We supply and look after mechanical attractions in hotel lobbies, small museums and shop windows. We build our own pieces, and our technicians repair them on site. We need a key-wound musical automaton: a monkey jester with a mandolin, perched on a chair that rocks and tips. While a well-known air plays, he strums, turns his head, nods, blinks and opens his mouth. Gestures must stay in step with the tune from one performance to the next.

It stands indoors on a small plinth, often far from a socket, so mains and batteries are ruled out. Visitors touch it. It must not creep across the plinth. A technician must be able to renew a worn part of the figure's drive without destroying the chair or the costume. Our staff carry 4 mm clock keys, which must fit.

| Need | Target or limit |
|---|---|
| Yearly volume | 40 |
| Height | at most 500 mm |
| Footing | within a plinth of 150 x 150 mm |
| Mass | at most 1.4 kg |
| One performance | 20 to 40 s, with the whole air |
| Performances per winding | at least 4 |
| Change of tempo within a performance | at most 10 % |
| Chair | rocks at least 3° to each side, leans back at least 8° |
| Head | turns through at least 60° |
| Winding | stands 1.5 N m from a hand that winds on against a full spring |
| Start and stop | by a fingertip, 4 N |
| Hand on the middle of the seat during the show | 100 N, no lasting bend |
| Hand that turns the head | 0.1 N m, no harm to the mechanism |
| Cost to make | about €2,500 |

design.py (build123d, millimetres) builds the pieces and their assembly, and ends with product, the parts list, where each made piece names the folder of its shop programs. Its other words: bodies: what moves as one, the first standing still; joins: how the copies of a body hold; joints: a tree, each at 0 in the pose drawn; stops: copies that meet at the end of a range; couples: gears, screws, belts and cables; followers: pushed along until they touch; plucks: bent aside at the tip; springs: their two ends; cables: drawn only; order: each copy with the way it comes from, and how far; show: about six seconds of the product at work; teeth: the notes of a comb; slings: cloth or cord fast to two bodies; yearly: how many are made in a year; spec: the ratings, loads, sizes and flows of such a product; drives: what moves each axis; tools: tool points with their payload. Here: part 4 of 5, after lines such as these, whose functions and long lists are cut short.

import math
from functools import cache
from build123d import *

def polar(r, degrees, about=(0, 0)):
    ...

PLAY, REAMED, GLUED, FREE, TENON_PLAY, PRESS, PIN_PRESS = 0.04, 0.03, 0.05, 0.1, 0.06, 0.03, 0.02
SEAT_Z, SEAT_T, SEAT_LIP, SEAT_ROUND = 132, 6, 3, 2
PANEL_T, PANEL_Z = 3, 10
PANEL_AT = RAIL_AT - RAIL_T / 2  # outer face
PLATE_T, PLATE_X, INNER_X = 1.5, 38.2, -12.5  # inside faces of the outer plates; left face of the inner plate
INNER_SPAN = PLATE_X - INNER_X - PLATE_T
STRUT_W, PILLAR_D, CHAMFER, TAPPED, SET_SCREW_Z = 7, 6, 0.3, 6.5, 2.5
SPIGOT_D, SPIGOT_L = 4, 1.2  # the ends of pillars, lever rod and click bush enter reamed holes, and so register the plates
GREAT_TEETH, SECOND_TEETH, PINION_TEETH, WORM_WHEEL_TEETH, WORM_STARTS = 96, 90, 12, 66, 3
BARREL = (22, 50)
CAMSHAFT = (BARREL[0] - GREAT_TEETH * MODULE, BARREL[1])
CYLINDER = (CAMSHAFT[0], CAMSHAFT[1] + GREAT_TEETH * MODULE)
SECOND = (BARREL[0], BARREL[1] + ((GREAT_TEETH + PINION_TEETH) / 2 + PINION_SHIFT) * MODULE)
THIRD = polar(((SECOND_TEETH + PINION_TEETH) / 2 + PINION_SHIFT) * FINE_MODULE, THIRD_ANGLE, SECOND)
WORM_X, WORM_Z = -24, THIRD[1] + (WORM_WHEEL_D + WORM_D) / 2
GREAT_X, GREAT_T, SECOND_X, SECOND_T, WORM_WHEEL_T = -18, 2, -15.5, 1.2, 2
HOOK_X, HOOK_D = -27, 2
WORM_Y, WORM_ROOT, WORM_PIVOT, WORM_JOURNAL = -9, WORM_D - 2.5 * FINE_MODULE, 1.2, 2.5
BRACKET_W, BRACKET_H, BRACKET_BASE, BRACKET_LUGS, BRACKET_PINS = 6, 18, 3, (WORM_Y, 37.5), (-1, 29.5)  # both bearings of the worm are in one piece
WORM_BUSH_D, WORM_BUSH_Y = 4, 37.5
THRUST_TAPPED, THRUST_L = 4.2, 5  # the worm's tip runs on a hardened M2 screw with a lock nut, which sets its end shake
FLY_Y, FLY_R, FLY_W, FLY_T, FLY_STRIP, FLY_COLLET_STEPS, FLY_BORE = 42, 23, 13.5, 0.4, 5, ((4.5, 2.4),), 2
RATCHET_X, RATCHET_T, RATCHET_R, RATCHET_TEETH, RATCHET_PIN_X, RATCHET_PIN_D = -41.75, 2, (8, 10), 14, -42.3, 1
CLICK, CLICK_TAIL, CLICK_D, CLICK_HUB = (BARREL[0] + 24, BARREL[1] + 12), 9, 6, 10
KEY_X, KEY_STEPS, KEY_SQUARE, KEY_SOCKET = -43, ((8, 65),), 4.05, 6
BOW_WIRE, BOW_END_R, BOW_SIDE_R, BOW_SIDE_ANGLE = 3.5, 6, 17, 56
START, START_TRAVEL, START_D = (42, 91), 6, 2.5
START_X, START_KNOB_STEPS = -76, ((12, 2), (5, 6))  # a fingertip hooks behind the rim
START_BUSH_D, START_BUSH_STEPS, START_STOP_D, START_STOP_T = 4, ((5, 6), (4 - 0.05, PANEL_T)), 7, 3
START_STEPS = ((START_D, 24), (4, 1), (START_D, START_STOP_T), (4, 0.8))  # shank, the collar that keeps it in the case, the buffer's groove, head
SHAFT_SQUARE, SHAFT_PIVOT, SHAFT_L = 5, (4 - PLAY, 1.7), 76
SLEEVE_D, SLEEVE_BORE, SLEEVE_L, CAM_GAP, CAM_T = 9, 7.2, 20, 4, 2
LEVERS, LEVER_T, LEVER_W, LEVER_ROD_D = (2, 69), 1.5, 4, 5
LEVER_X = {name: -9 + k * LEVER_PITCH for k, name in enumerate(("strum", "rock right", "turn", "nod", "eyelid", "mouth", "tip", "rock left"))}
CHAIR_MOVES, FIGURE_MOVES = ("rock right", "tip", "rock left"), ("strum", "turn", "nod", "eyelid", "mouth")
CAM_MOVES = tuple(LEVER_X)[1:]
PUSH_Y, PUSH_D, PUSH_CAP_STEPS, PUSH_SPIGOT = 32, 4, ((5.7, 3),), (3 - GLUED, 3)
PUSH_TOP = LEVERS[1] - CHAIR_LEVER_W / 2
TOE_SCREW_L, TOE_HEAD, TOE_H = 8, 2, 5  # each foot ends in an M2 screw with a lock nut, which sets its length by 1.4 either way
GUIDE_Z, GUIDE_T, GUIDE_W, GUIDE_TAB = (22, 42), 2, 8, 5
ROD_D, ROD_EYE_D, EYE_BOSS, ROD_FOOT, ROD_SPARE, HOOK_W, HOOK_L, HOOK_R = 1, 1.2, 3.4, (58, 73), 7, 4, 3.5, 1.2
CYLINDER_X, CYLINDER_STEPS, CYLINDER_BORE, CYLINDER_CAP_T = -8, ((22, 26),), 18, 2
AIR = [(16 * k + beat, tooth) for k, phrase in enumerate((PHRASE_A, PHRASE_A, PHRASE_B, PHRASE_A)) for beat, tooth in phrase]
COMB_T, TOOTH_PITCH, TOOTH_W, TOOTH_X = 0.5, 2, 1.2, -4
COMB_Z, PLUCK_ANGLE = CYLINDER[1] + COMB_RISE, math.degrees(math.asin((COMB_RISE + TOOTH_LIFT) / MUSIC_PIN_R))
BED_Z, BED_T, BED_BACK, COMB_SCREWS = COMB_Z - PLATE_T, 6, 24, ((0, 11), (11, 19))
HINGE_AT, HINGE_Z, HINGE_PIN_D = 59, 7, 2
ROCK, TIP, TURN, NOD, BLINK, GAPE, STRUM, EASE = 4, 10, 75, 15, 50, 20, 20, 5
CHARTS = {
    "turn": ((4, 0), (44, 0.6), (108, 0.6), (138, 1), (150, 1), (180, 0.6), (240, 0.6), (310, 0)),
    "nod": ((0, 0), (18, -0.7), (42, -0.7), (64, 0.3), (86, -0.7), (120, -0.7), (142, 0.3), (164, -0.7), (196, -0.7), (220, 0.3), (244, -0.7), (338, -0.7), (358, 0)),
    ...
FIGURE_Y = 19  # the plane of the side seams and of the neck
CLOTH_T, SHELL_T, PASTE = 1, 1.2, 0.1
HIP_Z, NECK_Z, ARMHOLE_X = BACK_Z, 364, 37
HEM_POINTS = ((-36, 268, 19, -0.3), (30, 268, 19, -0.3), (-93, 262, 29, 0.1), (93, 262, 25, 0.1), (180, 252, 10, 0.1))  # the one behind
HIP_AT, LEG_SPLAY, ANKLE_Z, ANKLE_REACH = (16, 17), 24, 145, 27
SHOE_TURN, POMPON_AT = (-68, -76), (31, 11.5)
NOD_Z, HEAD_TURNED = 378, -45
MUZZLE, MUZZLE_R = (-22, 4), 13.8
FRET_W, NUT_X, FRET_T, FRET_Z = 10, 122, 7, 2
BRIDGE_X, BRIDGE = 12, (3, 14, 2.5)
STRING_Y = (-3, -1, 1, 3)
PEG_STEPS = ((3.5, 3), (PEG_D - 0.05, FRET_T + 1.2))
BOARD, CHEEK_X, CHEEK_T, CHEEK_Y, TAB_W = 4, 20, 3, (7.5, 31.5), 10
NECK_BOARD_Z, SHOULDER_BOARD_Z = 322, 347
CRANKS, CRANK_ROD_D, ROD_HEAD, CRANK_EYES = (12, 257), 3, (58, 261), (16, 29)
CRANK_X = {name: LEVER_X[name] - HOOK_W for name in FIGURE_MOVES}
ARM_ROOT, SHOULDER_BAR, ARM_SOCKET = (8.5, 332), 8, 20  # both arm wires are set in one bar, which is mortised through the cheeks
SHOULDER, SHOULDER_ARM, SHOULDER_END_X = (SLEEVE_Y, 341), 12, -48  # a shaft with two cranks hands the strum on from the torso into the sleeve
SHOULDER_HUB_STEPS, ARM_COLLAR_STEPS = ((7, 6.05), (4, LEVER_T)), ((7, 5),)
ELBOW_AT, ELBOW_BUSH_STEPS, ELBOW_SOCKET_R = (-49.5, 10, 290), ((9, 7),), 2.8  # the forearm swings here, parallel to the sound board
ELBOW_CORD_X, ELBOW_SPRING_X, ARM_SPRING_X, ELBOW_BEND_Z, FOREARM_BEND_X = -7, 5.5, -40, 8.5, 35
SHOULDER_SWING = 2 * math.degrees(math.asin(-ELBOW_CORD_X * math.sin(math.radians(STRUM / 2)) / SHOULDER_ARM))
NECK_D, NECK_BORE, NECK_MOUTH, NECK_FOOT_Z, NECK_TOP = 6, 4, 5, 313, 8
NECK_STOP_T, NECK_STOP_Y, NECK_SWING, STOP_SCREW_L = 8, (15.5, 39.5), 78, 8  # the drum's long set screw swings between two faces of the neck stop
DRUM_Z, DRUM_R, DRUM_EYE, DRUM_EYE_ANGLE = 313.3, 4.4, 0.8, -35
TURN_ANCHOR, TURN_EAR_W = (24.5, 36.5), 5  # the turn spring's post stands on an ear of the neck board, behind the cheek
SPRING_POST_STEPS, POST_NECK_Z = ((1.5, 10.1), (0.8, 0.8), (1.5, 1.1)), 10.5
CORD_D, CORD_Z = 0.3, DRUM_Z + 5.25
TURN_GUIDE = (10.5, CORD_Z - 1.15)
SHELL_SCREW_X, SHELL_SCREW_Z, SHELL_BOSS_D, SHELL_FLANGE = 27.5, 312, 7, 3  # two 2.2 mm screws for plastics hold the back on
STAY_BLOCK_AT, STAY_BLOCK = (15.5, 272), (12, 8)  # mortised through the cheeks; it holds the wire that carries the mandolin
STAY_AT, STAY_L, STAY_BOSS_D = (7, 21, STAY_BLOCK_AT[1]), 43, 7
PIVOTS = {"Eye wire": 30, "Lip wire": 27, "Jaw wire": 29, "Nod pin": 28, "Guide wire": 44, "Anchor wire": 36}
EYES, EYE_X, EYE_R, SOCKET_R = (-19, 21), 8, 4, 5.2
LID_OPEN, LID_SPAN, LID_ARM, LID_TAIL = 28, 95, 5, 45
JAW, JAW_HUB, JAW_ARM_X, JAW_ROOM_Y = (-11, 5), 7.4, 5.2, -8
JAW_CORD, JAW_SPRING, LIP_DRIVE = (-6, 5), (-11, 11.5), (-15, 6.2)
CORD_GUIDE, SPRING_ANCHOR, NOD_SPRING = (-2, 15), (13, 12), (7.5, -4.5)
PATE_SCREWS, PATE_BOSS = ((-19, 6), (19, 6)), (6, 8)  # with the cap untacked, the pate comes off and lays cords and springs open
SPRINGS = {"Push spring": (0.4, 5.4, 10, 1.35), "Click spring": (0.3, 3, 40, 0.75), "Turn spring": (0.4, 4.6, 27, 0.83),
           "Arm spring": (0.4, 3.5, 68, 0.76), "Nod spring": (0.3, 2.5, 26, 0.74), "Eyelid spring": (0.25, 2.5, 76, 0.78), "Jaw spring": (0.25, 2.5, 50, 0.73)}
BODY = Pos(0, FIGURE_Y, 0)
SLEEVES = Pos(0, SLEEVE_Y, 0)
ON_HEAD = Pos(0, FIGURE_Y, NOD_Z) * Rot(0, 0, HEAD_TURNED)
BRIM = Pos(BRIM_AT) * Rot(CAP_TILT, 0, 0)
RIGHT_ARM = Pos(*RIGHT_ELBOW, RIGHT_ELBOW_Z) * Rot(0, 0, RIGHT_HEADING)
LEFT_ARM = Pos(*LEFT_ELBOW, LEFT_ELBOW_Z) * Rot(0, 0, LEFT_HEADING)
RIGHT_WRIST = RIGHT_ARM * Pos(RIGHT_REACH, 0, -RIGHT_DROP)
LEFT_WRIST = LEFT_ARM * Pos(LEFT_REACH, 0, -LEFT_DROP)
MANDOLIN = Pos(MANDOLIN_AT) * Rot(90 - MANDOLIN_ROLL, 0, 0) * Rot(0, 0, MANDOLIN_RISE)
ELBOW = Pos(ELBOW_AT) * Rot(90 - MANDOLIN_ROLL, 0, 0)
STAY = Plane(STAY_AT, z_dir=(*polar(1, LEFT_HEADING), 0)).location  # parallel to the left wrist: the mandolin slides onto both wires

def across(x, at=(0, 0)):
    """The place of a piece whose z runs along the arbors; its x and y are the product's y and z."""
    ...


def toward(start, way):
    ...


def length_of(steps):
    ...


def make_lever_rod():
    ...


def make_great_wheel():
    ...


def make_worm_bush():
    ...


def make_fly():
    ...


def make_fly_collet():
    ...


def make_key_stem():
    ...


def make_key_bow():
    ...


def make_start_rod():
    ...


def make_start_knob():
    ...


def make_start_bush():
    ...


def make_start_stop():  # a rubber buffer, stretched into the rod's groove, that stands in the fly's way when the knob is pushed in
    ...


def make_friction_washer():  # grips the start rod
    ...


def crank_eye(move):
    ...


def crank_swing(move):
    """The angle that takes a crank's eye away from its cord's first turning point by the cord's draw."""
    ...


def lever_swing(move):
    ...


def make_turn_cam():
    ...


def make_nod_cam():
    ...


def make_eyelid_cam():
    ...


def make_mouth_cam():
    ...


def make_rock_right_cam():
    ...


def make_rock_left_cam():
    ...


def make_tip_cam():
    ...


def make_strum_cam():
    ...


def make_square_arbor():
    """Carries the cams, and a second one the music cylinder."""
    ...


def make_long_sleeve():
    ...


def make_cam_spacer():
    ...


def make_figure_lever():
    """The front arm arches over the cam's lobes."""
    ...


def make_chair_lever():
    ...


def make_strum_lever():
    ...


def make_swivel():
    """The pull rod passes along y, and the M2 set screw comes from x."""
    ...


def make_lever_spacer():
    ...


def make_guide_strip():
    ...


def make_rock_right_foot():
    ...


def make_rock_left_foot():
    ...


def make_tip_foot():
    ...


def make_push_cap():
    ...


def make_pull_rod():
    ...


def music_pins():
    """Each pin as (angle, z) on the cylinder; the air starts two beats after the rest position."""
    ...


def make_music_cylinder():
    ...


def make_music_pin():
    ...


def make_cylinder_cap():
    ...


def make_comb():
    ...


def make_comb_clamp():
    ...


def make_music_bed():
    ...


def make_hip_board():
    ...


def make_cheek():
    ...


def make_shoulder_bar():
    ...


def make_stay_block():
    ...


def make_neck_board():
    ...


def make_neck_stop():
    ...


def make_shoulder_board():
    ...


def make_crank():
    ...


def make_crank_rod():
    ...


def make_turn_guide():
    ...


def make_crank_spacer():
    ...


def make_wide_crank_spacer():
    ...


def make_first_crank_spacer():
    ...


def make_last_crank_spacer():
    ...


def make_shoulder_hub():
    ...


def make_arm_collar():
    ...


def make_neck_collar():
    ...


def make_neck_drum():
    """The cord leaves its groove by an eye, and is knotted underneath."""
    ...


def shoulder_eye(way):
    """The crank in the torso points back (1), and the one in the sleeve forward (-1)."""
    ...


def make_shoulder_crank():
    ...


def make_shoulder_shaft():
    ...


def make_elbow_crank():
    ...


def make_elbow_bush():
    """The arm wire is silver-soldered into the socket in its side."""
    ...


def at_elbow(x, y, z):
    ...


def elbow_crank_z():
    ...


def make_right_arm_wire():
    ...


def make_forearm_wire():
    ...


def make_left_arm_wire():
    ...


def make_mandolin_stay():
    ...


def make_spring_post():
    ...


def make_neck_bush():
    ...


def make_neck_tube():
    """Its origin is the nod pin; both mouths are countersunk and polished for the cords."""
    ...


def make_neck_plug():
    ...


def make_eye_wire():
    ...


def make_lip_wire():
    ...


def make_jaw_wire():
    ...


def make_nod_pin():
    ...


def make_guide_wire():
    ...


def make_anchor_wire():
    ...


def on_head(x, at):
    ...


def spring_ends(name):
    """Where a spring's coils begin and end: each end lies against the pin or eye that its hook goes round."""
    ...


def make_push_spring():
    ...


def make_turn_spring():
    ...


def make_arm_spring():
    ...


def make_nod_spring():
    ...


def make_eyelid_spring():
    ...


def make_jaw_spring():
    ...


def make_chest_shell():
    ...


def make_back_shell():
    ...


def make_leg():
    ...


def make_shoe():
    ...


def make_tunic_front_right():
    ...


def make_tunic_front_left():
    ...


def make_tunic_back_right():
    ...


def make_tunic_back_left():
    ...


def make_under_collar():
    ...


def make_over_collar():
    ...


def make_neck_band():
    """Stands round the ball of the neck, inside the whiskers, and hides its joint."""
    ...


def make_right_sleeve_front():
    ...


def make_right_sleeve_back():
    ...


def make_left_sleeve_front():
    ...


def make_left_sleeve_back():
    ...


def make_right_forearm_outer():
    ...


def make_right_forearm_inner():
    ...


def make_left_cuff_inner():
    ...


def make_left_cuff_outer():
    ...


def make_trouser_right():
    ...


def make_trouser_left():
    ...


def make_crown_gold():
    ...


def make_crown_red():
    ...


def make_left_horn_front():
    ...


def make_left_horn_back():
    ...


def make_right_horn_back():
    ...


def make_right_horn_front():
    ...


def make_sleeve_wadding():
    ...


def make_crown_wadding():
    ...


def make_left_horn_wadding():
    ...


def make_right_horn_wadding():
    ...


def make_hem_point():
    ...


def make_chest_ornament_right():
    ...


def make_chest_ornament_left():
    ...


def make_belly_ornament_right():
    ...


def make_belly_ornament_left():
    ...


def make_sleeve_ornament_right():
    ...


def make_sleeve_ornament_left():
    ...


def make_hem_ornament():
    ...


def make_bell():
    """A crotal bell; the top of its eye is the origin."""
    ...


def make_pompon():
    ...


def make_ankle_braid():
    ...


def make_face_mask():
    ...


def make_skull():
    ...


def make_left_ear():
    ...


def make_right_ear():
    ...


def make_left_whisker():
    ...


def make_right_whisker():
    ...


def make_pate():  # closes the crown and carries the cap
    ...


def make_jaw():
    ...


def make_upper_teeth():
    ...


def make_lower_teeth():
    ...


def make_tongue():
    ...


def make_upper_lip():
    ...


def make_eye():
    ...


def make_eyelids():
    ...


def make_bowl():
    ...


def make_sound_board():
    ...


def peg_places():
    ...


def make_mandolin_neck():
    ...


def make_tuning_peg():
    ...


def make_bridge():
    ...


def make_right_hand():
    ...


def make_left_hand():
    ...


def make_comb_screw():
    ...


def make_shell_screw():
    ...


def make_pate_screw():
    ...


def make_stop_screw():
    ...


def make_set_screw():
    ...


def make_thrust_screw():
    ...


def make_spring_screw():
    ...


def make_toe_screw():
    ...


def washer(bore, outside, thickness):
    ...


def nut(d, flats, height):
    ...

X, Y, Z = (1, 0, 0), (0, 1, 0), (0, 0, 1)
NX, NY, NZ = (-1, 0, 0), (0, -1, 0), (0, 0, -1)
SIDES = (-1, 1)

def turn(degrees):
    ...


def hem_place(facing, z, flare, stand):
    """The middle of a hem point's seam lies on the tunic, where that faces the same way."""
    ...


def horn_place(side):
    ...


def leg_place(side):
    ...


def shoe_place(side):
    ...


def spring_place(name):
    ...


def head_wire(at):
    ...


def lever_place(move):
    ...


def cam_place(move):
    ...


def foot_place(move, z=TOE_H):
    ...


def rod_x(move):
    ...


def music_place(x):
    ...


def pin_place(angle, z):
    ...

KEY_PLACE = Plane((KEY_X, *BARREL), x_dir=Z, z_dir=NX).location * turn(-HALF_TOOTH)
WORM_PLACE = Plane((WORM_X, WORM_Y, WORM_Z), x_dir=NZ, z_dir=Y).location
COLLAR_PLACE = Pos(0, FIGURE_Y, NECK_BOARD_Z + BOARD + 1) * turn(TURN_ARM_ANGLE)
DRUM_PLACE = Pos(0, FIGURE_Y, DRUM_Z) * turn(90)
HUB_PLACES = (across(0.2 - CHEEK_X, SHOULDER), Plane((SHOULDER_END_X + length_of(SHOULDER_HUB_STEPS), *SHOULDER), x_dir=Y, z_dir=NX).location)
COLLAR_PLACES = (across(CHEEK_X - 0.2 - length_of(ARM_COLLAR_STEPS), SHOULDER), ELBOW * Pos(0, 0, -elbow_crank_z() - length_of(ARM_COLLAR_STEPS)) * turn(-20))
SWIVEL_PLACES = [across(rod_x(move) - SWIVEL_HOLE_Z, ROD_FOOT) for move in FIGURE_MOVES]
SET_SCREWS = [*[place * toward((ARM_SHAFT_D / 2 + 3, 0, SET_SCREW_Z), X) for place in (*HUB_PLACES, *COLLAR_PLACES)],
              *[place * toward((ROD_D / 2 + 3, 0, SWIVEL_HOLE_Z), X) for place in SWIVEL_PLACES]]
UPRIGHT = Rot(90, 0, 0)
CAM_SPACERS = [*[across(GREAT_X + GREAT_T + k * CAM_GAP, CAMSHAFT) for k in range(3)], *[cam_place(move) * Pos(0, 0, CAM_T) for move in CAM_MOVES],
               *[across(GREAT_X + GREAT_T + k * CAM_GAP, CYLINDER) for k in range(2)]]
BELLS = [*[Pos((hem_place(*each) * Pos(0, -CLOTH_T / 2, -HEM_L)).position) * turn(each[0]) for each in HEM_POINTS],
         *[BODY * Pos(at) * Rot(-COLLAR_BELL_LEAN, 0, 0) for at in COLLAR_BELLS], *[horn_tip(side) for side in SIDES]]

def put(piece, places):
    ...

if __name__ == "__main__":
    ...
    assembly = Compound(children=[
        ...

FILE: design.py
        toward((WORM_X, WORM_Y - THRUST_L - PLAY, WORM_Z), NY) * make_thrust_screw(),  # Thrust screw-1
        toward((WORM_X, BRACKET_LUGS[0] - BRACKET_W / 2, WORM_Z), NY) * nut(2, 4, 1.6),  # Thrust nut-1
        toward((WORM_X, WORM_BUSH_Y, WORM_Z), Y) * make_worm_bush(),  # Worm bush-1
        WORM_PLACE * Pos(0, 0, FLY_Y - WORM_Y) * turn(90) * make_fly(),  # Fly-1
        WORM_PLACE * Pos(0, 0, FLY_Y + FLY_T - WORM_Y) * make_fly_collet(),  # Fly collet-1
        KEY_PLACE * make_key_stem(),  # Key stem-1
        KEY_PLACE * Pos(0, 0, length_of(KEY_STEPS) - BOW_WIRE / 2) * UPRIGHT * make_key_bow(),  # Key bow-1
        across(START_X, START) * make_start_rod(),  # Start rod-1
        across(START_X, START) * make_start_knob(),  # Start knob-1
        across(-PANEL_AT - START_BUSH_STEPS[0][1], START) * make_start_bush(),  # Start bush-1
        across(PANEL_T - PANEL_AT, START) * make_friction_washer(),  # Friction washer-1
        across(START_X + length_of(START_STEPS[:2]), START) * make_start_stop(),  # Start stop-1
        *put(make_square_arbor(), [across(0, CAMSHAFT), music_place(0)]),  # Square arbor
        *put(make_great_wheel(), [across(GREAT_X, CAMSHAFT), music_place(GREAT_X)]),  # Great wheel

        *put(make_long_sleeve(), [across(GREAT_X - SLEEVE_L, CAMSHAFT), music_place(GREAT_X - SLEEVE_L), music_place(SHAFT_L / 2 - SLEEVE_L)]),  # Long sleeve
        *put(make_cam_spacer(), CAM_SPACERS),  # Cam spacer
        cam_place("rock right") * make_rock_right_cam(),  # Rock right cam-1
        cam_place("turn") * make_turn_cam(),  # Turn cam-1
        cam_place("nod") * make_nod_cam(),  # Nod cam-1
        cam_place("eyelid") * make_eyelid_cam(),  # Eyelid cam-1
        cam_place("mouth") * make_mouth_cam(),  # Mouth cam-1
        cam_place("tip") * make_tip_cam(),  # Tip cam-1
        cam_place("rock left") * make_rock_left_cam(),  # Rock left cam-1
        across(LEVER_X["strum"] - CAM_T / 2, SECOND) * make_strum_cam(),  # Strum cam-1
        across(INNER_X + PLATE_T - SPIGOT_L, LEVERS) * make_lever_rod(),  # Lever rod-1
        across(INNER_X + PLATE_T + 0.1, LEVERS) * washer(5.3, 10, 1),  # Lever washer-1
        lever_place("strum") * make_strum_lever(),  # Strum lever-1
        *put(make_figure_lever(), [lever_place(move) for move in FIGURE_MOVES[1:]]),  # Figure lever
        *put(make_chair_lever(), [lever_place(move) for move in CHAIR_MOVES]),  # Chair lever
        *put(make_lever_spacer(), [lever_place(move) * Pos(0, 0, LEVER_T + (0.03 if x < 33 else 0.005)) for move, x in LEVER_X.items()]),  # Lever spacer
        *put(make_guide_strip(), [Pos(PLATE_X - INNER_SPAN / 2, PUSH_Y, z) for z in GUIDE_Z]),  # Guide strip
        foot_place("rock right") * make_rock_right_foot(),  # Rock right foot-1
        foot_place("tip") * make_tip_foot(),  # Tip foot-1
        foot_place("rock left") * make_rock_left_foot(),  # Rock left foot-1
        *put(make_toe_screw(), [foot_place(move, TOE_HEAD) * Rot(180, 0, 0) for move in CHAIR_MOVES]),  # Toe screw
        *put(nut(2, 4, 1.6), [foot_place(move) * Rot(180, 0, 30) for move in CHAIR_MOVES]),  # Toe nut
        *put(make_push_cap(), [Pos(LEVER_X[move], PUSH_Y, PUSH_TOP - PUSH_SPIGOT[1]) for move in CHAIR_MOVES]),  # Push cap
        *put(make_push_spring(), [Pos(LEVER_X[move], PUSH_Y, GUIDE_Z[1] + GUIDE_T) for move in CHAIR_MOVES]),  # Push spring
        across(CYLINDER_X, CYLINDER) * make_music_cylinder(),  # Music cylinder-1
        *put(make_cylinder_cap(), [music_place(CYLINDER_X), music_place(CYLINDER_X + length_of(CYLINDER_STEPS) - CYLINDER_CAP_T)]),  # Cylinder cap
        *put(make_music_pin(), [pin_place(*pin) for pin in music_pins()]),  # Music pin
        Pos(0, 0, BED_Z) * make_music_bed(),  # Music bed-1
        Pos(0, 0, COMB_Z) * make_comb(),  # Comb-1
        *put(make_comb_clamp(), [Pos(0, 0, z) for z in (BED_Z, COMB_Z + COMB_T)]),  # Comb clamp
        *put(make_comb_screw(), [Pos(*at, COMB_Z + COMB_T + PLATE_T) for at in COMB_SCREWS]),  # Comb screw
        *put(make_swivel(), SWIVEL_PLACES),  # Swivel
        *put(make_pull_rod(), [Pos(rod_x(move), *ROD_FOOT) for move in FIGURE_MOVES]),  # Pull rod
        Pos(0, 0, HIP_Z) * make_hip_board(),  # Hip board-1
        *put(make_cheek(), [across(-CHEEK_X - CHEEK_T), across(CHEEK_X)]),  # Cheek
        Pos(0, 0, NECK_BOARD_Z) * make_neck_board(),  # Neck board-1
        Pos(0, 0, NECK_BOARD_Z - NECK_STOP_T) * make_neck_stop(),  # Neck stop-1
        Pos(0, *ARM_ROOT) * make_shoulder_bar(),  # Shoulder bar-1
        Pos(0, *STAY_BLOCK_AT) * make_stay_block(),  # Stay block-1
        Pos(0, 0, SHOULDER_BOARD_Z) * make_shoulder_board(),  # Shoulder board-1
        across(0, CRANKS) * make_crank_rod(),  # Crank rod-1
        *put(make_crank(), [across(x - LEVER_T / 2, CRANKS) for x in CRANK_X.values()]),  # Crank
        across(0.07 - CHEEK_X, CRANKS) * make_first_crank_spacer(),  # First crank spacer-1
        across(CRANK_X["strum"] + LEVER_T / 2 + 0.05, CRANKS) * make_wide_crank_spacer(),  # Wide crank spacer-1
        *put(make_crank_spacer(), [across(CRANK_X[move] + LEVER_T / 2 + 0.05, CRANKS) for move in FIGURE_MOVES[1:4]]),  # Crank spacer
        across(CRANK_X["mouth"] + LEVER_T / 2 + 0.07, CRANKS) * make_last_crank_spacer(),  # Last crank spacer-1
        spring_place("Arm spring") * make_arm_spring(),  # Arm spring-1
        across((CHEEK_X + CHEEK_T + SHOULDER_END_X) / 2, SHOULDER) * make_shoulder_shaft(),  # Shoulder shaft-1
        *put(make_shoulder_hub(), HUB_PLACES),  # Shoulder hub
        *put(make_shoulder_crank(), [place * Pos(0, 0, SHOULDER_HUB_STEPS[0][1]) * turn(angle) for place, angle in zip(HUB_PLACES, (0, 180))]),  # Shoulder crank
        *put(make_arm_collar(), COLLAR_PLACES),  # Arm collar
        *put(make_set_screw(), SET_SCREWS),  # Set screw
        Location() * make_right_arm_wire(),  # Right arm wire-1
        ELBOW * Pos(0, 0, -length_of(ELBOW_BUSH_STEPS) / 2) * make_elbow_bush(),  # Elbow bush-1
        ELBOW * Pos(0, 0, elbow_crank_z()) * make_elbow_crank(),  # Elbow crank-1
        Location() * make_forearm_wire(),  # Forearm wire-1
        Location() * make_left_arm_wire(),  # Left arm wire-1
        across(0, TURN_GUIDE) * make_turn_guide(),  # Turn guide-1
        *put(make_neck_bush(), [Pos(0, FIGURE_Y, z) for z in (NECK_BOARD_Z, SHOULDER_BOARD_Z)]),  # Neck bush
        ON_HEAD * make_neck_tube(),  # Neck tube-1
        DRUM_PLACE * make_neck_drum(),  # Neck drum-1
        DRUM_PLACE * toward((NECK_D / 2 + STOP_SCREW_L, 0, SET_SCREW_Z), X) * make_stop_screw(),  # Stop screw-1
        COLLAR_PLACE * make_neck_collar(),  # Neck collar-1
        COLLAR_PLACE * toward((NECK_D / 2 + 8, 0, SET_SCREW_Z), X) * make_spring_screw(),  # Spring screw-1
        Pos(*TURN_ANCHOR, NECK_BOARD_Z + BOARD + 1 + SET_SCREW_Z - POST_NECK_Z) * make_spring_post(),  # Spring post-1
        spring_place("Turn spring") * make_turn_spring(),  # Turn spring-1
        ON_HEAD * toward((0, NOD_SPRING[0] - POST_NECK_Z, NOD_SPRING[1]), Y) * make_spring_post(),  # Spring post-2
        BODY * make_chest_shell(),  # Chest shell-1
        BODY * make_back_shell(),  # Back shell-1
        *put(make_shell_screw(), [BODY * toward((side * SHELL_SCREW_X, SHELL_FLANGE, SHELL_SCREW_Z), Y) for side in SIDES]),  # Shell screw
        STAY * Pos(0, 0, STAY_L / 2) * make_mandolin_stay(),  # Mandolin stay-1
        *put(make_leg(), map(leg_place, SIDES)),  # Leg
        *put(make_trouser_right(), map(leg_place, SIDES)),  # Trouser right
        *put(make_trouser_left(), map(leg_place, SIDES)),  # Trouser left
        *put(make_shoe(), map(shoe_place, SIDES)),  # Shoe
        *put(make_pompon(), [shoe_place(side) * Pos(POMPON_AT[0], 0, POMPON_AT[1]) for side in SIDES]),  # Pompon
        *put(make_ankle_braid(), [shoe_place(side) * Pos(0, 0, ANKLE_Z - SEAT_Z + 1.3) for side in SIDES]),  # Ankle braid
        BODY * make_tunic_front_right(),  # Tunic front right-1
        BODY * make_tunic_front_left(),  # Tunic front left-1
        BODY * make_tunic_back_right(),  # Tunic back right-1
        BODY * make_tunic_back_left(),  # Tunic back left-1
        BODY * make_under_collar(),  # Under collar-1
        BODY * turn(45) * make_over_collar(),  # Over collar-1
        BODY * make_neck_band(),  # Neck band-1
        *put(make_hem_point(), [hem_place(*each) for each in HEM_POINTS]),  # Hem point
        *put(make_hem_ornament(), [hem_place(*each) for each in HEM_POINTS[:4]]),  # Hem ornament
        *put(make_bell(), BELLS),  # Bell
        BODY * make_chest_ornament_right(),  # Chest ornament right-1
        BODY * make_chest_ornament_left(),  # Chest ornament left-1
        BODY * make_belly_ornament_right(),  # Belly ornament right-1
        BODY * make_belly_ornament_left(),  # Belly ornament left-1
        SLEEVES * make_right_sleeve_front(),  # Right sleeve front-1
        SLEEVES * make_right_sleeve_back(),  # Right sleeve back-1
        SLEEVES * make_sleeve_ornament_right(),  # Sleeve ornament right-1
        SLEEVES * make_left_sleeve_front(),  # Left sleeve front-1
        SLEEVES * make_left_sleeve_back(),  # Left sleeve back-1
        SLEEVES * make_sleeve_ornament_left(),  # Sleeve ornament left-1
        SLEEVES * make_sleeve_wadding(),  # Sleeve wadding-1
        RIGHT_ARM * make_right_forearm_outer(),  # Right forearm outer-1
        RIGHT_ARM * make_right_forearm_inner(),  # Right forearm inner-1
        LEFT_ARM * make_left_cuff_inner(),  # Left cuff inner-1
        LEFT_ARM * make_left_cuff_outer(),  # Left cuff outer-1
        RIGHT_WRIST * make_right_hand(),  # Right hand-1
        LEFT_WRIST * make_left_hand(),  # Left hand-1
        MANDOLIN * make_bowl(),  # Bowl-1
        MANDOLIN * make_sound_board(),  # Sound board-1
        MANDOLIN * make_mandolin_neck(),  # Mandolin neck-1
        MANDOLIN * Pos(BRIDGE_X, 0) * make_bridge(),  # Bridge-1
        *put(make_tuning_peg(), [MANDOLIN * Pos(*at, FRET_Z - FRET_T - PEG_STEPS[0][1]) for at in peg_places()]),  # Tuning peg
        ON_HEAD * make_neck_plug(),  # Neck plug-1
        ON_HEAD * make_face_mask(),  # Face mask-1
        ON_HEAD * make_skull(),  # Skull-1
        ON_HEAD * make_left_ear(),  # Left ear-1
        ON_HEAD * make_right_ear(),  # Right ear-1
        ON_HEAD * make_left_whisker(),  # Left whisker-1
        ON_HEAD * make_right_whisker(),  # Right whisker-1
        ON_HEAD * make_jaw(),  # Jaw-1
        ON_HEAD * make_lower_teeth(),  # Lower teeth-1
        ON_HEAD * make_tongue(),  # Tongue-1
        ON_HEAD * make_upper_teeth(),  # Upper teeth-1
        ON_HEAD * make_upper_lip(),  # Upper lip-1
        ON_HEAD * Pos(0, *EYES) * make_eyelids(),  # Eyelids-1
        *put(make_eye(), [ON_HEAD * Pos(side * EYE_X, *EYES) for side in SIDES]),  # Eye
        head_wire(EYES) * make_eye_wire(),  # Eye wire-1
        head_wire(MUZZLE) * make_lip_wire(),  # Lip wire-1
        head_wire(JAW) * make_jaw_wire(),  # Jaw wire-1
        head_wire((0, 0)) * make_nod_pin(),  # Nod pin-1
        head_wire(CORD_GUIDE) * make_guide_wire(),  # Guide wire-1
        head_wire(SPRING_ANCHOR) * make_anchor_wire(),  # Anchor wire-1
        spring_place("Nod spring") * make_nod_spring(),  # Nod spring-1
        spring_place("Eyelid spring") * make_eyelid_spring(),  # Eyelid spring-1
        spring_place("Jaw spring") * make_jaw_spring(),  # Jaw spring-1
        ON_HEAD * BRIM * make_pate(),  # Pate-1
        *put(make_pate_screw(), [ON_HEAD * BRIM * Pos(*at, CLOTH_T) for at in PATE_SCREWS]),  # Pate screw
        ON_HEAD * BRIM * make_crown_wadding(),  # Crown wadding-1
        horn_place(1) * make_left_horn_wadding(),  # Left horn wadding-1
        horn_place(-1) * make_right_horn_wadding(),  # Right horn wadding-1
        *put(make_crown_gold(), [ON_HEAD * BRIM * turn(angle) for angle in (0, 180)]),  # Crown gold
        *put(make_crown_red(), [ON_HEAD * BRIM * turn(angle) for angle in (0, 180)]),  # Crown red
        horn_place(1) * make_left_horn_front(),  # Left horn front-1
        horn_place(1) * make_left_horn_back(),  # Left horn back-1
        horn_place(-1) * make_right_horn_front(),  # Right horn front-1
        horn_place(-1) * make_right_horn_back(),  # Right horn back-1
    ])


# ==== The product
def made(material, finish, names):
    return {name: {"folder": name.lower().replace(" ", "_"), "material": material, "finish": finish} for name in names.split(", ")}


def trimming(what, material, finish, grams, names):
    return {name: {"bought": what, "material": material, "finish": finish, "grams": grams} for name in names.split(", ")}


def named(text):
    """Copies from a list such as "Seat, Rail 1-3, Leg 2"; a bare name is its first copy."""
    copies = []
    for item in text.split(", "):
        name, _, last = item.rpartition(" ")
        first, _, last = (last if last[0].isdigit() else "1").partition("-")
        copies += [f"{name if item[-1].isdigit() else item}-{k}" for k in range(int(first), int(last or first) + 1)]
    return copies


def joined(how, base, others):
    return [[copy, *named(base), how] for copy in named(others)]


def step(text, way=Z, travel=40):
    """way: where it comes from, or a list of straight moves from its place outward."""
    return {"put": [text] if text[0] == "@" else named(text), **({"path": way} if isinstance(way, list) else {"from": way, "travel": travel})}


def one_by_one(text, way, travel):
    return [{"put": [copy], "from": way, "travel": travel} for copy in named(text)]


def hooked_in(text, how):
    return [{"put": [copy], "in_place": how} for copy in named(text)]


def group(name, way, travel, *steps):
    return [{"group": name, "steps": list(steps)}, step("@" + name, way, travel)]


def lever_steps(move):
    """A lever, with its swivel if it has one, and the spacer after it."""
    lever, spacer = {"put": [LEVER_OF[move]], "from": X, "travel": 70}, step(f"Lever spacer {list(LEVER_X).index(move) + 1}", X, 70)
    return [lever, *([step(f"Swivel {FIGURE_MOVES.index(move) + 1}", X, 70)] if move in FIGURE_MOVES else []), spacer]


def way_of(place, way):
    return (place * Pos(way)).position - place.position


def hinge(name, on, moves, at, axis=X, span=None, **more):
    return {"name": name, "type": "hinge", "on": on, "moves": moves, "at": at, "axis": axis, **({"range": span} if span else {}), **more}


def slide(name, at, span):
    return {"name": name, "type": "slide", "on": "chair", "moves": name, "at": at, "axis": NZ, "range": span}


def stroke(move, whole):
    """The range that a chart asks of a joint, and a little over."""
    shares = [part for _, part in CHARTS[move]]
    return [round(1.03 * whole * part, 2) for part in (min(shares), max(shares))]


def cord(finish, d, *corners):
    """A taut cord by its corners, each (body, point), rounded at each."""
    points = [Vector(point) for _, point in corners]
    ways = [(b - a).normalized() for a, b in zip(points, points[1:])]
    through = [[corners[0][0], points[0], ways[0]]]
    for (body, _), point, come, go in zip(corners[1:], points[1:], ways, ways[1:]):
        lead = d * (1 + 3.2 * math.tan(math.radians(come.get_angle(go)) / 2))
        through += [[body, point - come * lead, come], [body, point + go * lead, go]]
    return {"d": d, "finish": finish, "through": [*through, [corners[-1][0], points[-1], ways[-1]]]}


def on_crank(move):
    return (move + " crank", Vector(CRANK_X[move], *crank_eye(move)) + Vector(0, 0, EYE_BOSS / 2))


def neck_cord(move, x, y, *above):
    """From its crank up the neck tube, beside the two cross pins."""
    return cord(LINE, CORD_D, on_crank(move), ("neck", on_head(x, (y, NECK_FOOT_Z - NOD_Z - 2))), *above)


def over_guide(x):
    y, z = CORD_GUIDE
    return ("head", on_head(x, (y + 1.1, z + 1.3)))


def spring_between(name, first, second, copy=1):
    a, b = spring_ends(name)
    return {"copy": f"{name}-{copy}", "from": [first, a], "to": [second, b]}


CREAM, GREEN, RED, GOLD, SCARLET = "#cdbf9c paint", "#17302f paint", "#d4402a fabric", "#d6ae38 fabric", "#c22a38 fabric"
SKIN, FUR, DARK = "#8c6b52 paint", "#3a1b17 paint", "#4b3230 paint"
HEAD_X, HEAD_Y = way_of(ON_HEAD, X), way_of(ON_HEAD, Y)
CAP_Z, STRINGS_UP = way_of(ON_HEAD * BRIM, Z), way_of(MANDOLIN, Z)
PINS = f"Music pin 1-{len(AIR)}"
LEVER_OF = {"strum": "Strum lever-1", **{move: f"Figure lever-{k}" for k, move in enumerate(FIGURE_MOVES[1:], 1)}, **{move: f"Chair lever-{k}" for k, move in enumerate(CHAIR_MOVES, 1)}}
CAM_OF = {move: move.capitalize() + " cam-1" for move in LEVER_X}
FOOT_OF = {move: move.capitalize() + " foot-1" for move in CHAIR_MOVES}

pieces = {
    **made("beech", CREAM, "Front post left, Front post right, Rear post left, Rear post right, Rail, Top rail"),
    **made("beech", "beech", "Batten, Shoulder bar, Stay block"),
    **made("plywood", CREAM, "Seat"),
    **made("plywood", GREEN, "Case panel, Side panel, Key panel, Lower infill, Upper infill, Rear panel"),
    **made("plywood", "plywood", "Floor, Hip board, Cheek, Neck board, Shoulder board"),
    **made("structural steel S355", "blackened steel", "Sole, Rock leaf"),
    **made("spring steel", "blackened steel", "Tip leaf"),
    **made("brass C260", "brass", "Left plate, Inner plate, Right plate, Great wheel, Second wheel, Worm wheel, Fly, Guide strip, Comb clamp, Crank, Shoulder crank, Elbow crank, Neck tube, "
           "Rock right cam, Turn cam, Nod cam, Eyelid cam, Mouth cam, Rock left cam, Strum cam"),
    **made("brass C360", "brass", "Short pillar, Long pillar, Barrel, Barrel lid, Fly collet, Worm bracket, Worm bush, Swivel, Elbow bush, Start bush, Long sleeve, Cam spacer, "
           "Lever spacer, Music cylinder, Cylinder cap, Music bed, Crank spacer, Wide crank spacer, First crank spacer, Last crank spacer, Shoulder hub, Arm collar, "
           "Neck bush, Neck drum, Neck collar"),
    **made("alloy steel 42CrMo4", "steel", "Barrel arbor, Arbor hook, Lever rod"),
    **made("steel C45", "steel", "Click bush, Click post, Start rod, Music pin, Spring post, Second arbor, Third arbor, Worm, Square arbor, Strum lever, Figure lever, "
           "Rock right foot, Tip foot, Rock left foot, Push cap"),
    **made("mild steel S235", "steel", "Barrel hook"),
    **made("mild steel S235", "blackened steel", "Key stem, Key bow, Start knob"),
    **made("stainless steel 304", "steel", "Leaf pin, Pull rod, Crank rod, Turn guide, Shoulder shaft, Right arm wire, Forearm wire, Left arm wire, Mandolin stay, " + ", ".join(PIVOTS)),
    **made("spring steel", "steel", "Comb, Ratchet, Click, Chair lever, Tip cam, " + ", ".join(SPRINGS)),
    **made("leather", "brown leather", "Friction washer"),
    **made("rubber NBR", "black rubber", "Start stop"),
    **made("card", "beige card", "Pate"),
    **made("maple", "maple", "Neck plug, Neck stop"),
    **made("walnut", "walnut", "Bowl, Mandolin neck, Sound board, Bridge, Tuning peg"),
    **made("resin", "#b03a26 paint", "Chest shell, Back shell, Leg, Tongue"),
    **made("resin", "#14602a paint", "Shoe"),
    **made("resin", SKIN, "Face mask, Left ear, Right ear, Eyelids"),
    **made("resin", FUR, "Skull, Left whisker, Right whisker, Jaw"),
    **made("resin", DARK, "Upper lip, Right hand, Left hand"),
    **made("resin", "#ece6d2 paint", "Upper teeth, Lower teeth"),
    **made("fabric", RED, "Tunic front left, Tunic back right, Under collar, Right sleeve front, Right sleeve back, Right forearm outer, Right forearm inner, "
           "Left cuff inner, Left cuff outer, Crown red, Left horn front, Left horn back"),
    **made("fabric", GOLD, "Tunic front right, Tunic back left, Over collar, Neck band, Left sleeve front, Left sleeve back, Hem point, Crown gold, Right horn front, Right horn back"),
    **made("fabric", SCARLET, "Trouser right, Trouser left"),
    **trimming("gilt lace motif, sew-on", "fabric", "#86733a fabric", 0.3, "Chest ornament right, Chest ornament left, Belly ornament right, Belly ornament left, "
               "Sleeve ornament right, Sleeve ornament left, Hem ornament"),
    **trimming("brass crotal bell 7 mm", "brass", "#8c7a48 paint", 0.5, "Bell"),
    **trimming("wool pompon 10 mm", "felt", "#a8142c fabric", 0.1, "Pompon"),
    **trimming("wool wadding, 2 g, wound on the arm wire", "felt", "beige fabric", 2, "Sleeve wadding"),
    **trimming("wool wadding, 1 g", "felt", "beige fabric", 1, "Crown wadding"),
    **trimming("wool wadding, 0.4 g", "felt", "beige fabric", 0.4, "Left horn wadding, Right horn wadding"),
    **trimming("metal braid 2.4 mm", "fabric", "#8f8f84 fabric", 0.3, "Ankle braid"),
    **trimming("glass eye 8 mm, yellow, drilled 1.5", "glass", "#6b5212 plastic", 0.6, "Eye"),
    "Mainspring": {"bought": "clock mainspring 18 x 0.38 x 1850, hole ends", "material": "spring steel", "finish": "blackened steel", "grams": 99, "flexible": True},
    **{name: {"bought": what} for name, what in {
        "Plate screw": "ISO7045 M3x6", "Foot screw": "ISO7045 M3x10", "Foot washer": "ISO7089 M3", "Foot nut": "ISO4032 M3",
        "Click screw": "ISO7045 M3x5", "Comb screw": "ISO7045 M3x8", "Keeper screw": "ISO7045 M2x8", "Keeper nut": "ISO4032 M2", "Shell screw": "TAPPING 2.2x9.5",
        "Set screw": "ISO4026 M2x3", "Thrust screw": "ISO4026 M2x5", "Thrust nut": "ISO4032 M2", "Spring screw": "ISO4762 M2x8", "Wood screw": "WOOD 2x10",
        "Stop screw": "ISO4026 M2x8", "Toe screw": "ISO4762 M2x8", "Toe nut": "ISO4032 M2", "Pate screw": "TAPPING 2.2x6.5",
        "Lever washer": "ISO7089 M5", "Tip pin": "ISO2338 2x16", "Steady pin": "ISO2338 2x4", "Ratchet pin": "ISO2338 1x8"}.items()},
}
pieces["Comb"]["flexible"] = pieces["Pull rod"]["flexible"] = True
pieces["Barrel hook"]["set"] = True

bodies = {
    "sole": named("Sole, Leaf pin 1, Keeper screw, Keeper nut"),
    "rock leaf": named("Rock leaf, Leaf pin 2"),
    "tip leaf": named("Tip leaf"),
    "chair": named(
        "Front post left, Front post right, Rear post left, Rear post right, Rail 1-7, Top rail, Seat, Case panel, Side panel, Key panel, Lower infill, Upper infill, Rear panel, "
        "Batten 1-2, Floor, Wood screw 1-12, Tip pin 1-2, Left plate, Inner plate, Right plate, Short pillar 1-3, Long pillar 1-2, Plate screw 1-16, Steady pin 1-4, Click bush, "
        "Click screw, Foot screw 1-4, Foot washer 1-4, Foot nut 1-4, Thrust screw, Thrust nut, Shell screw 1-2, Mandolin stay, Stay block, Shoulder bar, "
        "Click post, Click spring, Worm bracket, Worm bush, Start bush, Friction washer, Lever rod, Lever washer, Lever spacer 1-8, Guide strip 1-2, Push spring 1-3, "
        "Music bed, Comb, Comb clamp 1-2, Comb screw 1-2, Hip board, Cheek 1-2, Neck board, Neck stop, Shoulder board, Crank rod, First crank spacer, Wide crank spacer, "
        "Crank spacer 1-3, Last crank spacer, Right arm wire, Elbow bush, Right sleeve front, Right sleeve back, Sleeve ornament right, Right forearm outer, Right forearm inner, "
        "Left arm wire, Sleeve wadding, Turn guide, Neck bush 1-2, Spring post 1, Turn spring, Arm spring, Chest shell, Back shell, Leg 1-2, Trouser right 1-2, Trouser left 1-2, Shoe 1-2, Pompon 1-2, "
        "Ankle braid 1-2, Tunic front right, Tunic front left, Tunic back right, Tunic back left, Under collar, Over collar, Neck band, Hem point 1-5, Hem ornament 1-4, Bell 1-8, "
        "Chest ornament right, Chest ornament left, Belly ornament right, Belly ornament left, Left sleeve front, Left sleeve back, Sleeve ornament left, Left cuff inner, "
        "Left cuff outer, Left hand, Bowl, Sound board, Mandolin neck, Bridge, Tuning peg 1-4"),
    "barrel": named("Barrel, Barrel lid, Barrel hook, Mainspring"),
    "barrel arbor": named("Barrel arbor, Arbor hook, Ratchet, Ratchet pin"),
    "key": named("Key stem, Key bow"),
    "click": named("Click"),
    "second arbor": named("Second arbor, Second wheel, Strum cam"),
    "third arbor": named("Third arbor, Worm wheel"),
    "fly": named("Worm, Fly, Fly collet"),
    "start rod": named("Start rod, Start knob, Start stop"),
    "camshaft": [*named("Square arbor 1, Great wheel 1, Long sleeve 1, Cam spacer 1-10"), *(CAM_OF[move] for move in CAM_MOVES)],
    "cylinder": named("Square arbor 2, Great wheel 2, Long sleeve 2-3, Cam spacer 11-12, Music cylinder, Cylinder cap 1-2, " + PINS),
    **{move + " lever": [copy] for move, copy in LEVER_OF.items()},
    **{move + " foot": [FOOT_OF[move], *named(f"Push cap {k}, Toe screw {k}, Toe nut {k}")] for k, move in enumerate(CHAIR_MOVES, 1)},
    **{move + " rod": named(f"Pull rod {k}, Swivel {k}, Set screw {k + 4}") for k, move in enumerate(FIGURE_MOVES, 1)},
    **{move + " crank": [f"Crank-{k}"] for k, move in enumerate(FIGURE_MOVES, 1)},
    "shoulder": named("Shoulder shaft, Shoulder hub 1-2, Shoulder crank 1-2, Arm collar 1, Set screw 1-3"),
    "forearm": named("Forearm wire, Elbow crank, Arm collar 2, Set screw 4, Right hand"),
    "neck": named("Neck tube, Neck drum, Stop screw, Neck collar, Spring screw, Spring post 2"),
    "head": named("Neck plug, Face mask, Skull, Left ear, Right ear, Left whisker, Right whisker, Upper teeth, Eye 1-2, Nod spring, Eyelid spring, Jaw spring, Pate, Pate screw 1-2, "
                  "Crown wadding, Left horn wadding, Right horn wadding, Crown gold 1-2, Crown red 1-2, Left horn front, Left horn back, Right horn front, Right horn back, Bell 9-10, " + ", ".join(PIVOTS)),
    "eyelids": named("Eyelids"),
    "jaw": named("Jaw, Lower teeth, Tongue"),
    "lip": named("Upper lip"),
}

# Glue is hide glue on wood and cloth, retaining compound between metals, and epoxy elsewhere. Metal threads are set with locking compound.
# Pivots, worm and cam tracks have clock oil.
joins = [
    *joined("glue", "Sole", "Leaf pin 1"), *joined("glue", "Rock leaf", "Leaf pin 2"),
    *joined("glue", "Front post left", "Rail 1-2, Rail 4-5, Seat"), *joined("glue", "Front post right", "Rail 1-2, Rail 6-7, Seat"),
    *joined("glue", "Rear post left", "Rail 3-5, Top rail, Tip pin 1"), *joined("glue", "Rear post right", "Rail 3, Rail 6-7, Top rail, Tip pin 2"),
    *joined("glue", "Seat", "Rail 2, Rail 5, Rail 7, Lower infill"), *joined("glue", "Rail 3", "Lower infill, Upper infill"), *joined("glue", "Top rail", "Upper infill"),
    *joined("glue", "Case panel", "Rail 1-2"), *joined("glue", "Side panel", "Rail 6-7, Batten 2"),
    *joined("glue", "Key panel", "Rail 4-5, Batten 1, Start bush, Friction washer"),
    *joined("press", "Worm bracket", "Worm bush, Steady pin 1-2"), *joined("press", "Music bed", "Steady pin 3-4"), *joined("solder", "Comb", "Comb clamp 1-2"),
    *joined("press", "Barrel", "Barrel lid"), *joined("stake", "Barrel", "Barrel hook"),
    *joined("press", "Barrel arbor", "Arbor hook"), *joined("glue", "Barrel arbor", "Ratchet pin"), *joined("press", "Left plate", "Click post"),
    *joined("press", "Second arbor", "Second wheel, Strum cam"), *joined("press", "Third arbor", "Worm wheel"), *joined("press", "Worm", "Fly collet"), *joined("solder", "Fly collet", "Fly"),
    *joined("solder", "Key stem", "Key bow"),  # silver-brazed by torch
    *joined("glue", "Start rod", "Start knob"), *[[f"Push cap-{k}", FOOT_OF[move], "glue"] for k, move in enumerate(CHAIR_MOVES, 1)],
    *joined("glue", "Music cylinder", "Cylinder cap 1-2, " + PINS),  # set in resin
    *joined("glue", "Cheek 1", "Hip board, Neck board, Shoulder board, Crank rod, Turn guide, Shoulder bar, Stay block"),
    *joined("glue", "Cheek 2", "Hip board, Neck board, Shoulder board, Crank rod, Turn guide, Shoulder bar, Stay block"),
    *joined("glue", "Neck board", "Neck bush 1, Spring post 1, Neck stop"), *joined("glue", "Shoulder board", "Neck bush 2, Chest shell"), *joined("glue", "Stay block", "Chest shell"),
    *joined("glue", "Mandolin stay", "Stay block, Chest shell, Bowl"), *joined("glue", "Shoulder bar", "Right arm wire, Left arm wire"),
    *joined("solder", "Right arm wire", "Elbow bush"), *joined("solder", "Forearm wire", "Elbow crank"),
    *joined("solder", "Shoulder hub 1", "Shoulder crank 1"), *joined("solder", "Shoulder hub 2", "Shoulder crank 2"), *joined("glue", "Neck tube", "Spring post 2"),
    *[join for k in (1, 2) for join in (*joined("glue", f"Leg {k}", f"Hip board, Shoe {k}, Trouser right {k}, Trouser left {k}"), *joined("glue", f"Shoe {k}", f"Seat, Pompon {k}"),
                                        *joined("sew", f"Trouser right {k}", f"Trouser left {k}, Ankle braid {k}"))],
    *[[f"Hem ornament-{k}", f"Hem point-{k}", "sew"] for k in range(1, 5)], *joined("sew", "Neck band", "Tunic front right, Tunic front left, Tunic back right, Tunic back left"),
    *joined("glue", "Chest shell", "Tunic front right, Tunic front left"),  # the back panels are only sewn, and are unpicked to open the back
    *joined("sew", "Tunic front right", "Tunic front left, Tunic back right, Under collar, Chest ornament right, Belly ornament right, Hem point 1, Hem point 3"),
    *joined("sew", "Tunic front left", "Tunic back left, Chest ornament left, Belly ornament left, Hem point 2, Hem point 4, Left sleeve front"),
    *joined("sew", "Tunic back right", "Tunic back left, Hem point 3, Hem point 5, Right sleeve back"), *joined("sew", "Tunic back left", "Hem point 4-5"),
    *joined("sew", "Under collar", "Over collar"),
    *joined("sew", "Left sleeve front", "Left sleeve back, Sleeve ornament left, Left cuff inner"), *joined("sew", "Left cuff inner", "Left cuff outer"),
    *joined("glue", "Left hand", "Left arm wire, Left cuff inner, Left cuff outer, Mandolin neck"),
    *joined("sew", "Right sleeve front", "Right sleeve back, Sleeve ornament right, Right forearm outer"),
    *joined("sew", "Right forearm inner", "Right forearm outer, Right sleeve front, Right sleeve back"), *joined("sew", "Right forearm outer", "Right sleeve back"),
    *joined("glue", "Right hand", "Forearm wire, Right forearm outer, Right forearm inner"),
    *joined("glue", "Sound board", "Bowl, Mandolin neck, Bridge"), *joined("glue", "Mandolin neck", "Bowl, Tuning peg 1-4"),
    *joined("glue", "Skull", "Face mask, Neck plug, Guide wire, Anchor wire, Left ear, Right ear"), *joined("press", "Neck plug", "Nod pin"),
    *joined("glue", "Face mask", "Eye wire, Lip wire, Jaw wire, Left whisker, Right whisker"), *joined("glue", "Eye wire", "Eye 1-2"),
    *joined("glue", "Lip wire", "Upper teeth"), *joined("glue", "Jaw", "Lower teeth, Tongue"),
    *joined("sew", "Pate", "Crown gold 1-2, Crown red 1-2"), *joined("sew", "Crown gold 1", "Crown red 1-2, Left horn front"),
    *joined("sew", "Crown gold 2", "Crown red 1-2, Right horn back"), *joined("sew", "Left horn front", "Left horn back"), *joined("sew", "Right horn back", "Right horn front"),
    *joined("glue", "Sleeve wadding", "Left sleeve front"), *joined("glue", "Crown wadding", "Crown gold 1"),
    *joined("glue", "Left horn wadding", "Left horn front"), *joined("glue", "Right horn wadding", "Right horn back"),
    *joined("sew", "Crown red 2", "Left horn back"), *joined("sew", "Crown red 1", "Right horn front"),
]

# The chair's three ranges include what the leaves give under its weight: it rocks 4 degrees and tips 10
joints = [
    hinge("rock left", "sole", "rock leaf", (-HINGE_AT, 0, HINGE_Z), NY, [0, ROCK + 0.1]),
    hinge("rock right", "rock leaf", "tip leaf", (HINGE_AT, 0, HINGE_Z), Y, [0, ROCK + 0.6]),
    hinge("tip", "tip leaf", "chair", (0, HINGE_AT, HINGE_Z), NX, [0, TIP + 1.4]),
    hinge("barrel", "chair", "barrel", (HOOK_X, *BARREL)),
    hinge("winding", "chair", "barrel arbor", (HOOK_X, *BARREL), holds_by=["Click-1", "Ratchet-1"]),
    {"name": "key", "type": "slide", "on": "barrel arbor", "moves": "key", "at": (KEY_X, *BARREL), "axis": NX, "range": [0, 20], "loose": True},
    hinge("click", "chair", "click", (RATCHET_X, *CLICK), NX, [0, 7]),
    hinge("second arbor", "chair", "second arbor", (HOOK_X, *SECOND)),
    hinge("third arbor", "chair", "third arbor", (WORM_X, *THIRD)),
    hinge("fly", "chair", "fly", (WORM_X, THIRD[0], WORM_Z), Y),
    {"name": "start", "type": "slide", "on": "chair", "moves": "start rod", "at": (-PANEL_AT, *START), "axis": X, "range": [0, START_TRAVEL], "holds_by": ["Friction washer-1", "Start rod-1"]},
    hinge("camshaft", "chair", "camshaft", (0, *CAMSHAFT)),
    hinge("cylinder", "chair", "cylinder", (0, *CYLINDER)),
    *[hinge(move + " lever", "chair", move + " lever", (x, *LEVERS), NX, stroke(move, lever_swing(move))) for move, x in LEVER_X.items()],
    *[slide(move + " foot", (LEVER_X[move], PUSH_Y, GUIDE_Z[1]), [0, 6.6]) for move in CHAIR_MOVES],
    *[hinge(move + " rod", move + " lever", move + " rod", (LEVER_X[move], *ROD_FOOT), X, stroke(move, lever_swing(move))) for move in FIGURE_MOVES],
    *[hinge(move + " crank", "chair", move + " crank", (x, *CRANKS), NX, stroke(move, crank_swing(move))) for move, x in CRANK_X.items()],
    hinge("shoulder", "chair", "shoulder", (-CHEEK_X, *SHOULDER), NX, stroke("strum", SHOULDER_SWING)),
    hinge("strum", "chair", "forearm", ELBOW_AT, -STRINGS_UP, stroke("strum", STRUM)),
    hinge("head turn", "chair", "neck", (0, FIGURE_Y, SHOULDER_BOARD_Z), Z, [0, NECK_SWING]),
    hinge("nod", "neck", "head", on_head(0, (0, 0)), HEAD_X, stroke("nod", NOD)),
    hinge("eyelids", "head", "eyelids", on_head(0, EYES), HEAD_X, stroke("eyelid", BLINK)),
    hinge("jaw", "head", "jaw", on_head(0, JAW), HEAD_X, stroke("mouth", GAPE)),
    hinge("lip", "head", "lip", on_head(0, MUZZLE), -HEAD_X, [0, 12.5]),
]

# A cord's ratio is its mean over the stroke
couples = [
    {"follows": "camshaft", "drive": "barrel", "ratio": -1, "between": ["Great wheel-1", "Barrel-1"]},
    {"follows": "cylinder", "drive": "camshaft", "ratio": -1, "between": ["Great wheel-2", "Great wheel-1"]},
    {"follows": "second arbor", "drive": "barrel", "ratio": -GREAT_TEETH / PINION_TEETH, "between": ["Second arbor-1", "Barrel-1"]},
    {"follows": "third arbor", "drive": "second arbor", "ratio": -SECOND_TEETH / PINION_TEETH, "between": ["Third arbor-1", "Second wheel-1"]},
    {"follows": "fly", "drive": "third arbor", "ratio": WORM_WHEEL_TEETH / WORM_STARTS, "between": ["Worm-1", "Worm wheel-1"]},
    # Lever, pull rod and crank are very nearly a parallelogram: the rod stays upright, and its hook takes the crank along
    *[{"follows": move + " rod", "drive": move + " lever", "ratio": 1, "between": [f"Pull rod-{k}", f"Crank-{k}"]} for k, move in enumerate(FIGURE_MOVES, 1)],
    *[{"follows": move + " crank", "drive": move + " rod", "ratio": crank_swing(move) / lever_swing(move), "between": [f"Crank-{k}", f"Pull rod-{k}"]}
      for k, move in enumerate(FIGURE_MOVES, 1)],
    *[{"follows": joint, "drive": move + " crank", "ratio": span / crank_swing(move), "cable": True}
      for joint, move, span in zip(("shoulder", "head turn", "nod", "eyelids", "jaw"), FIGURE_MOVES, (SHOULDER_SWING, TURN, NOD, BLINK, GAPE))],
    {"follows": "strum", "drive": "shoulder", "ratio": STRUM / SHOULDER_SWING, "cable": True},
    {"follows": "lip", "drive": "jaw", "ratio": 0.6, "between": ["Upper lip-1", "Jaw-1"]},  # the jaw's cross bar works in the lip's forks
]

followers = [
    {"joint": "click", "between": ["Click-1", "Ratchet-1"], "toward": -1},
    *[{"joint": move + " lever", "between": [LEVER_OF[move], CAM_OF[move]], "toward": -1} for move in LEVER_X],
    *[{"joint": move + " foot", "between": [f"Push cap-{k}", LEVER_OF[move]], "toward": -1} for k, move in enumerate(CHAIR_MOVES, 1)],
    *[{"joint": move, "between": named(f"Toe screw {CHAIR_MOVES.index(move) + 1}, {under}"), "toward": -1}
      for move, under in (("tip", "Tip leaf"), ("rock right", "Rock leaf"), ("rock left", "Sole"))],
]

# Nothing is electric. Five cords of braided polyethylene (0.3 mm, 200 N, unmoved by damp) lead from the cranks in the hips to the shoulder, the neck
# and the head, and a sixth from the shoulder to the elbow. Each is tied, then set with the cams at rest by sliding its pull rod in the swivel; the rear
# panel goes on last. The mandolin has four strings, and each bell hangs by a stitch.
LINE = "white plastic"
CORD_R = DRUM_R + CORD_D / 2 + 0.05
turn_cord = cord(LINE, CORD_D, on_crank("turn"), ("chair", (-CORD_R, TURN_GUIDE[0] - 1.3, CORD_Z - 7)),
                 ("chair", (-CORD_R, TURN_GUIDE[0] - 1.3, CORD_Z + 0.1)), ("chair", (-CORD_R, FIGURE_Y, CORD_Z)))
turn_cord["through"] += [["neck", (*polar(CORD_R, angle, (0, FIGURE_Y)), CORD_Z), (*polar(1, angle - 90), 0)] for angle in (90, 90 + DRUM_EYE_ANGLE)]  # round the drum to its eye
cables = [
    cord(LINE, CORD_D, on_crank("strum"), ("shoulder", Vector(CRANK_X["strum"], *shoulder_eye(1)) - Vector(0, 0, EYE_BOSS / 2))),
    cord(LINE, CORD_D, ("shoulder", Vector(SHOULDER_END_X + LEVER_T / 2, *shoulder_eye(-1)) - Vector(0, 0, EYE_BOSS / 2)),
         ("forearm", at_elbow(ELBOW_CORD_X, EYE_BOSS / 2, elbow_crank_z() + LEVER_T / 2))),
    turn_cord,
    neck_cord("nod", 1.1, 1.1, ("neck", on_head(1.1, (1.1, NECK_TOP + 0.6))), ("head", on_head(2.4, (SPRING_ANCHOR[0] - 0.8, SPRING_ANCHOR[1])))),
    neck_cord("eyelid", -1.1, -1.1, ("neck", on_head(-1.1, (-1.1, NECK_TOP))), over_guide(-1.1), ("eyelids", on_head(0, (EYES[0] + 1.2, EYES[1] - LID_ARM)))),
    neck_cord("mouth", 1.1, -1.1, ("neck", on_head(1.1, (-1.1, NECK_TOP))), over_guide(1.1), ("head", on_head(1, (CORD_GUIDE[0] - 1.9, CORD_GUIDE[1] + 1.3))),
              ("jaw", on_head(0, (JAW_CORD[0], JAW_CORD[1] + 1.2)))),
    *[cord("steel", 0.3, *[("chair", (MANDOLIN * Pos(point)).position) for point in ((2, y, 0.15), (BRIDGE_X - 1.5, y, BRIDGE[2] + 0.2), (NUT_X - 1, y, FRET_Z + 0.2), (*peg, FRET_Z + 0.6))])
      for y, peg in zip(STRING_Y, [peg_places()[k] for k in (0, 1, 3, 2)])],
    *[cord("beige fabric", CORD_D, *[("chair" if k < len(BELLS) - 2 else "head", (place * Pos(0, 0, z)).position) for z in (0.6, -0.6)]) for k, place in enumerate(BELLS)],
]

chair_steps = [
    step("Front post left"), step("Rail 1-2", X), step("Front post right", X), step("Rail 4-7", Y),
    *group("chair back", Y, 30, step("Rear post left"), step("Rail 3, Top rail", X), step("Rear post right", X)),
    step("Case panel, Side panel, Key panel", Z, 130), step("Batten 1", X, 20), step("Batten 2", NX, 20),
    step("Seat", [[0, 0, SEAT_T + 1], [0, -20, 0], [0, 0, 120]]), step("Lower infill, Upper infill", NY, 130),
    step("Start bush", NX), step("Friction washer", X, 20), *group("start rod", X, 40, step("Start rod"), step("Start stop", X, 10)), step("Start knob", NX),
]
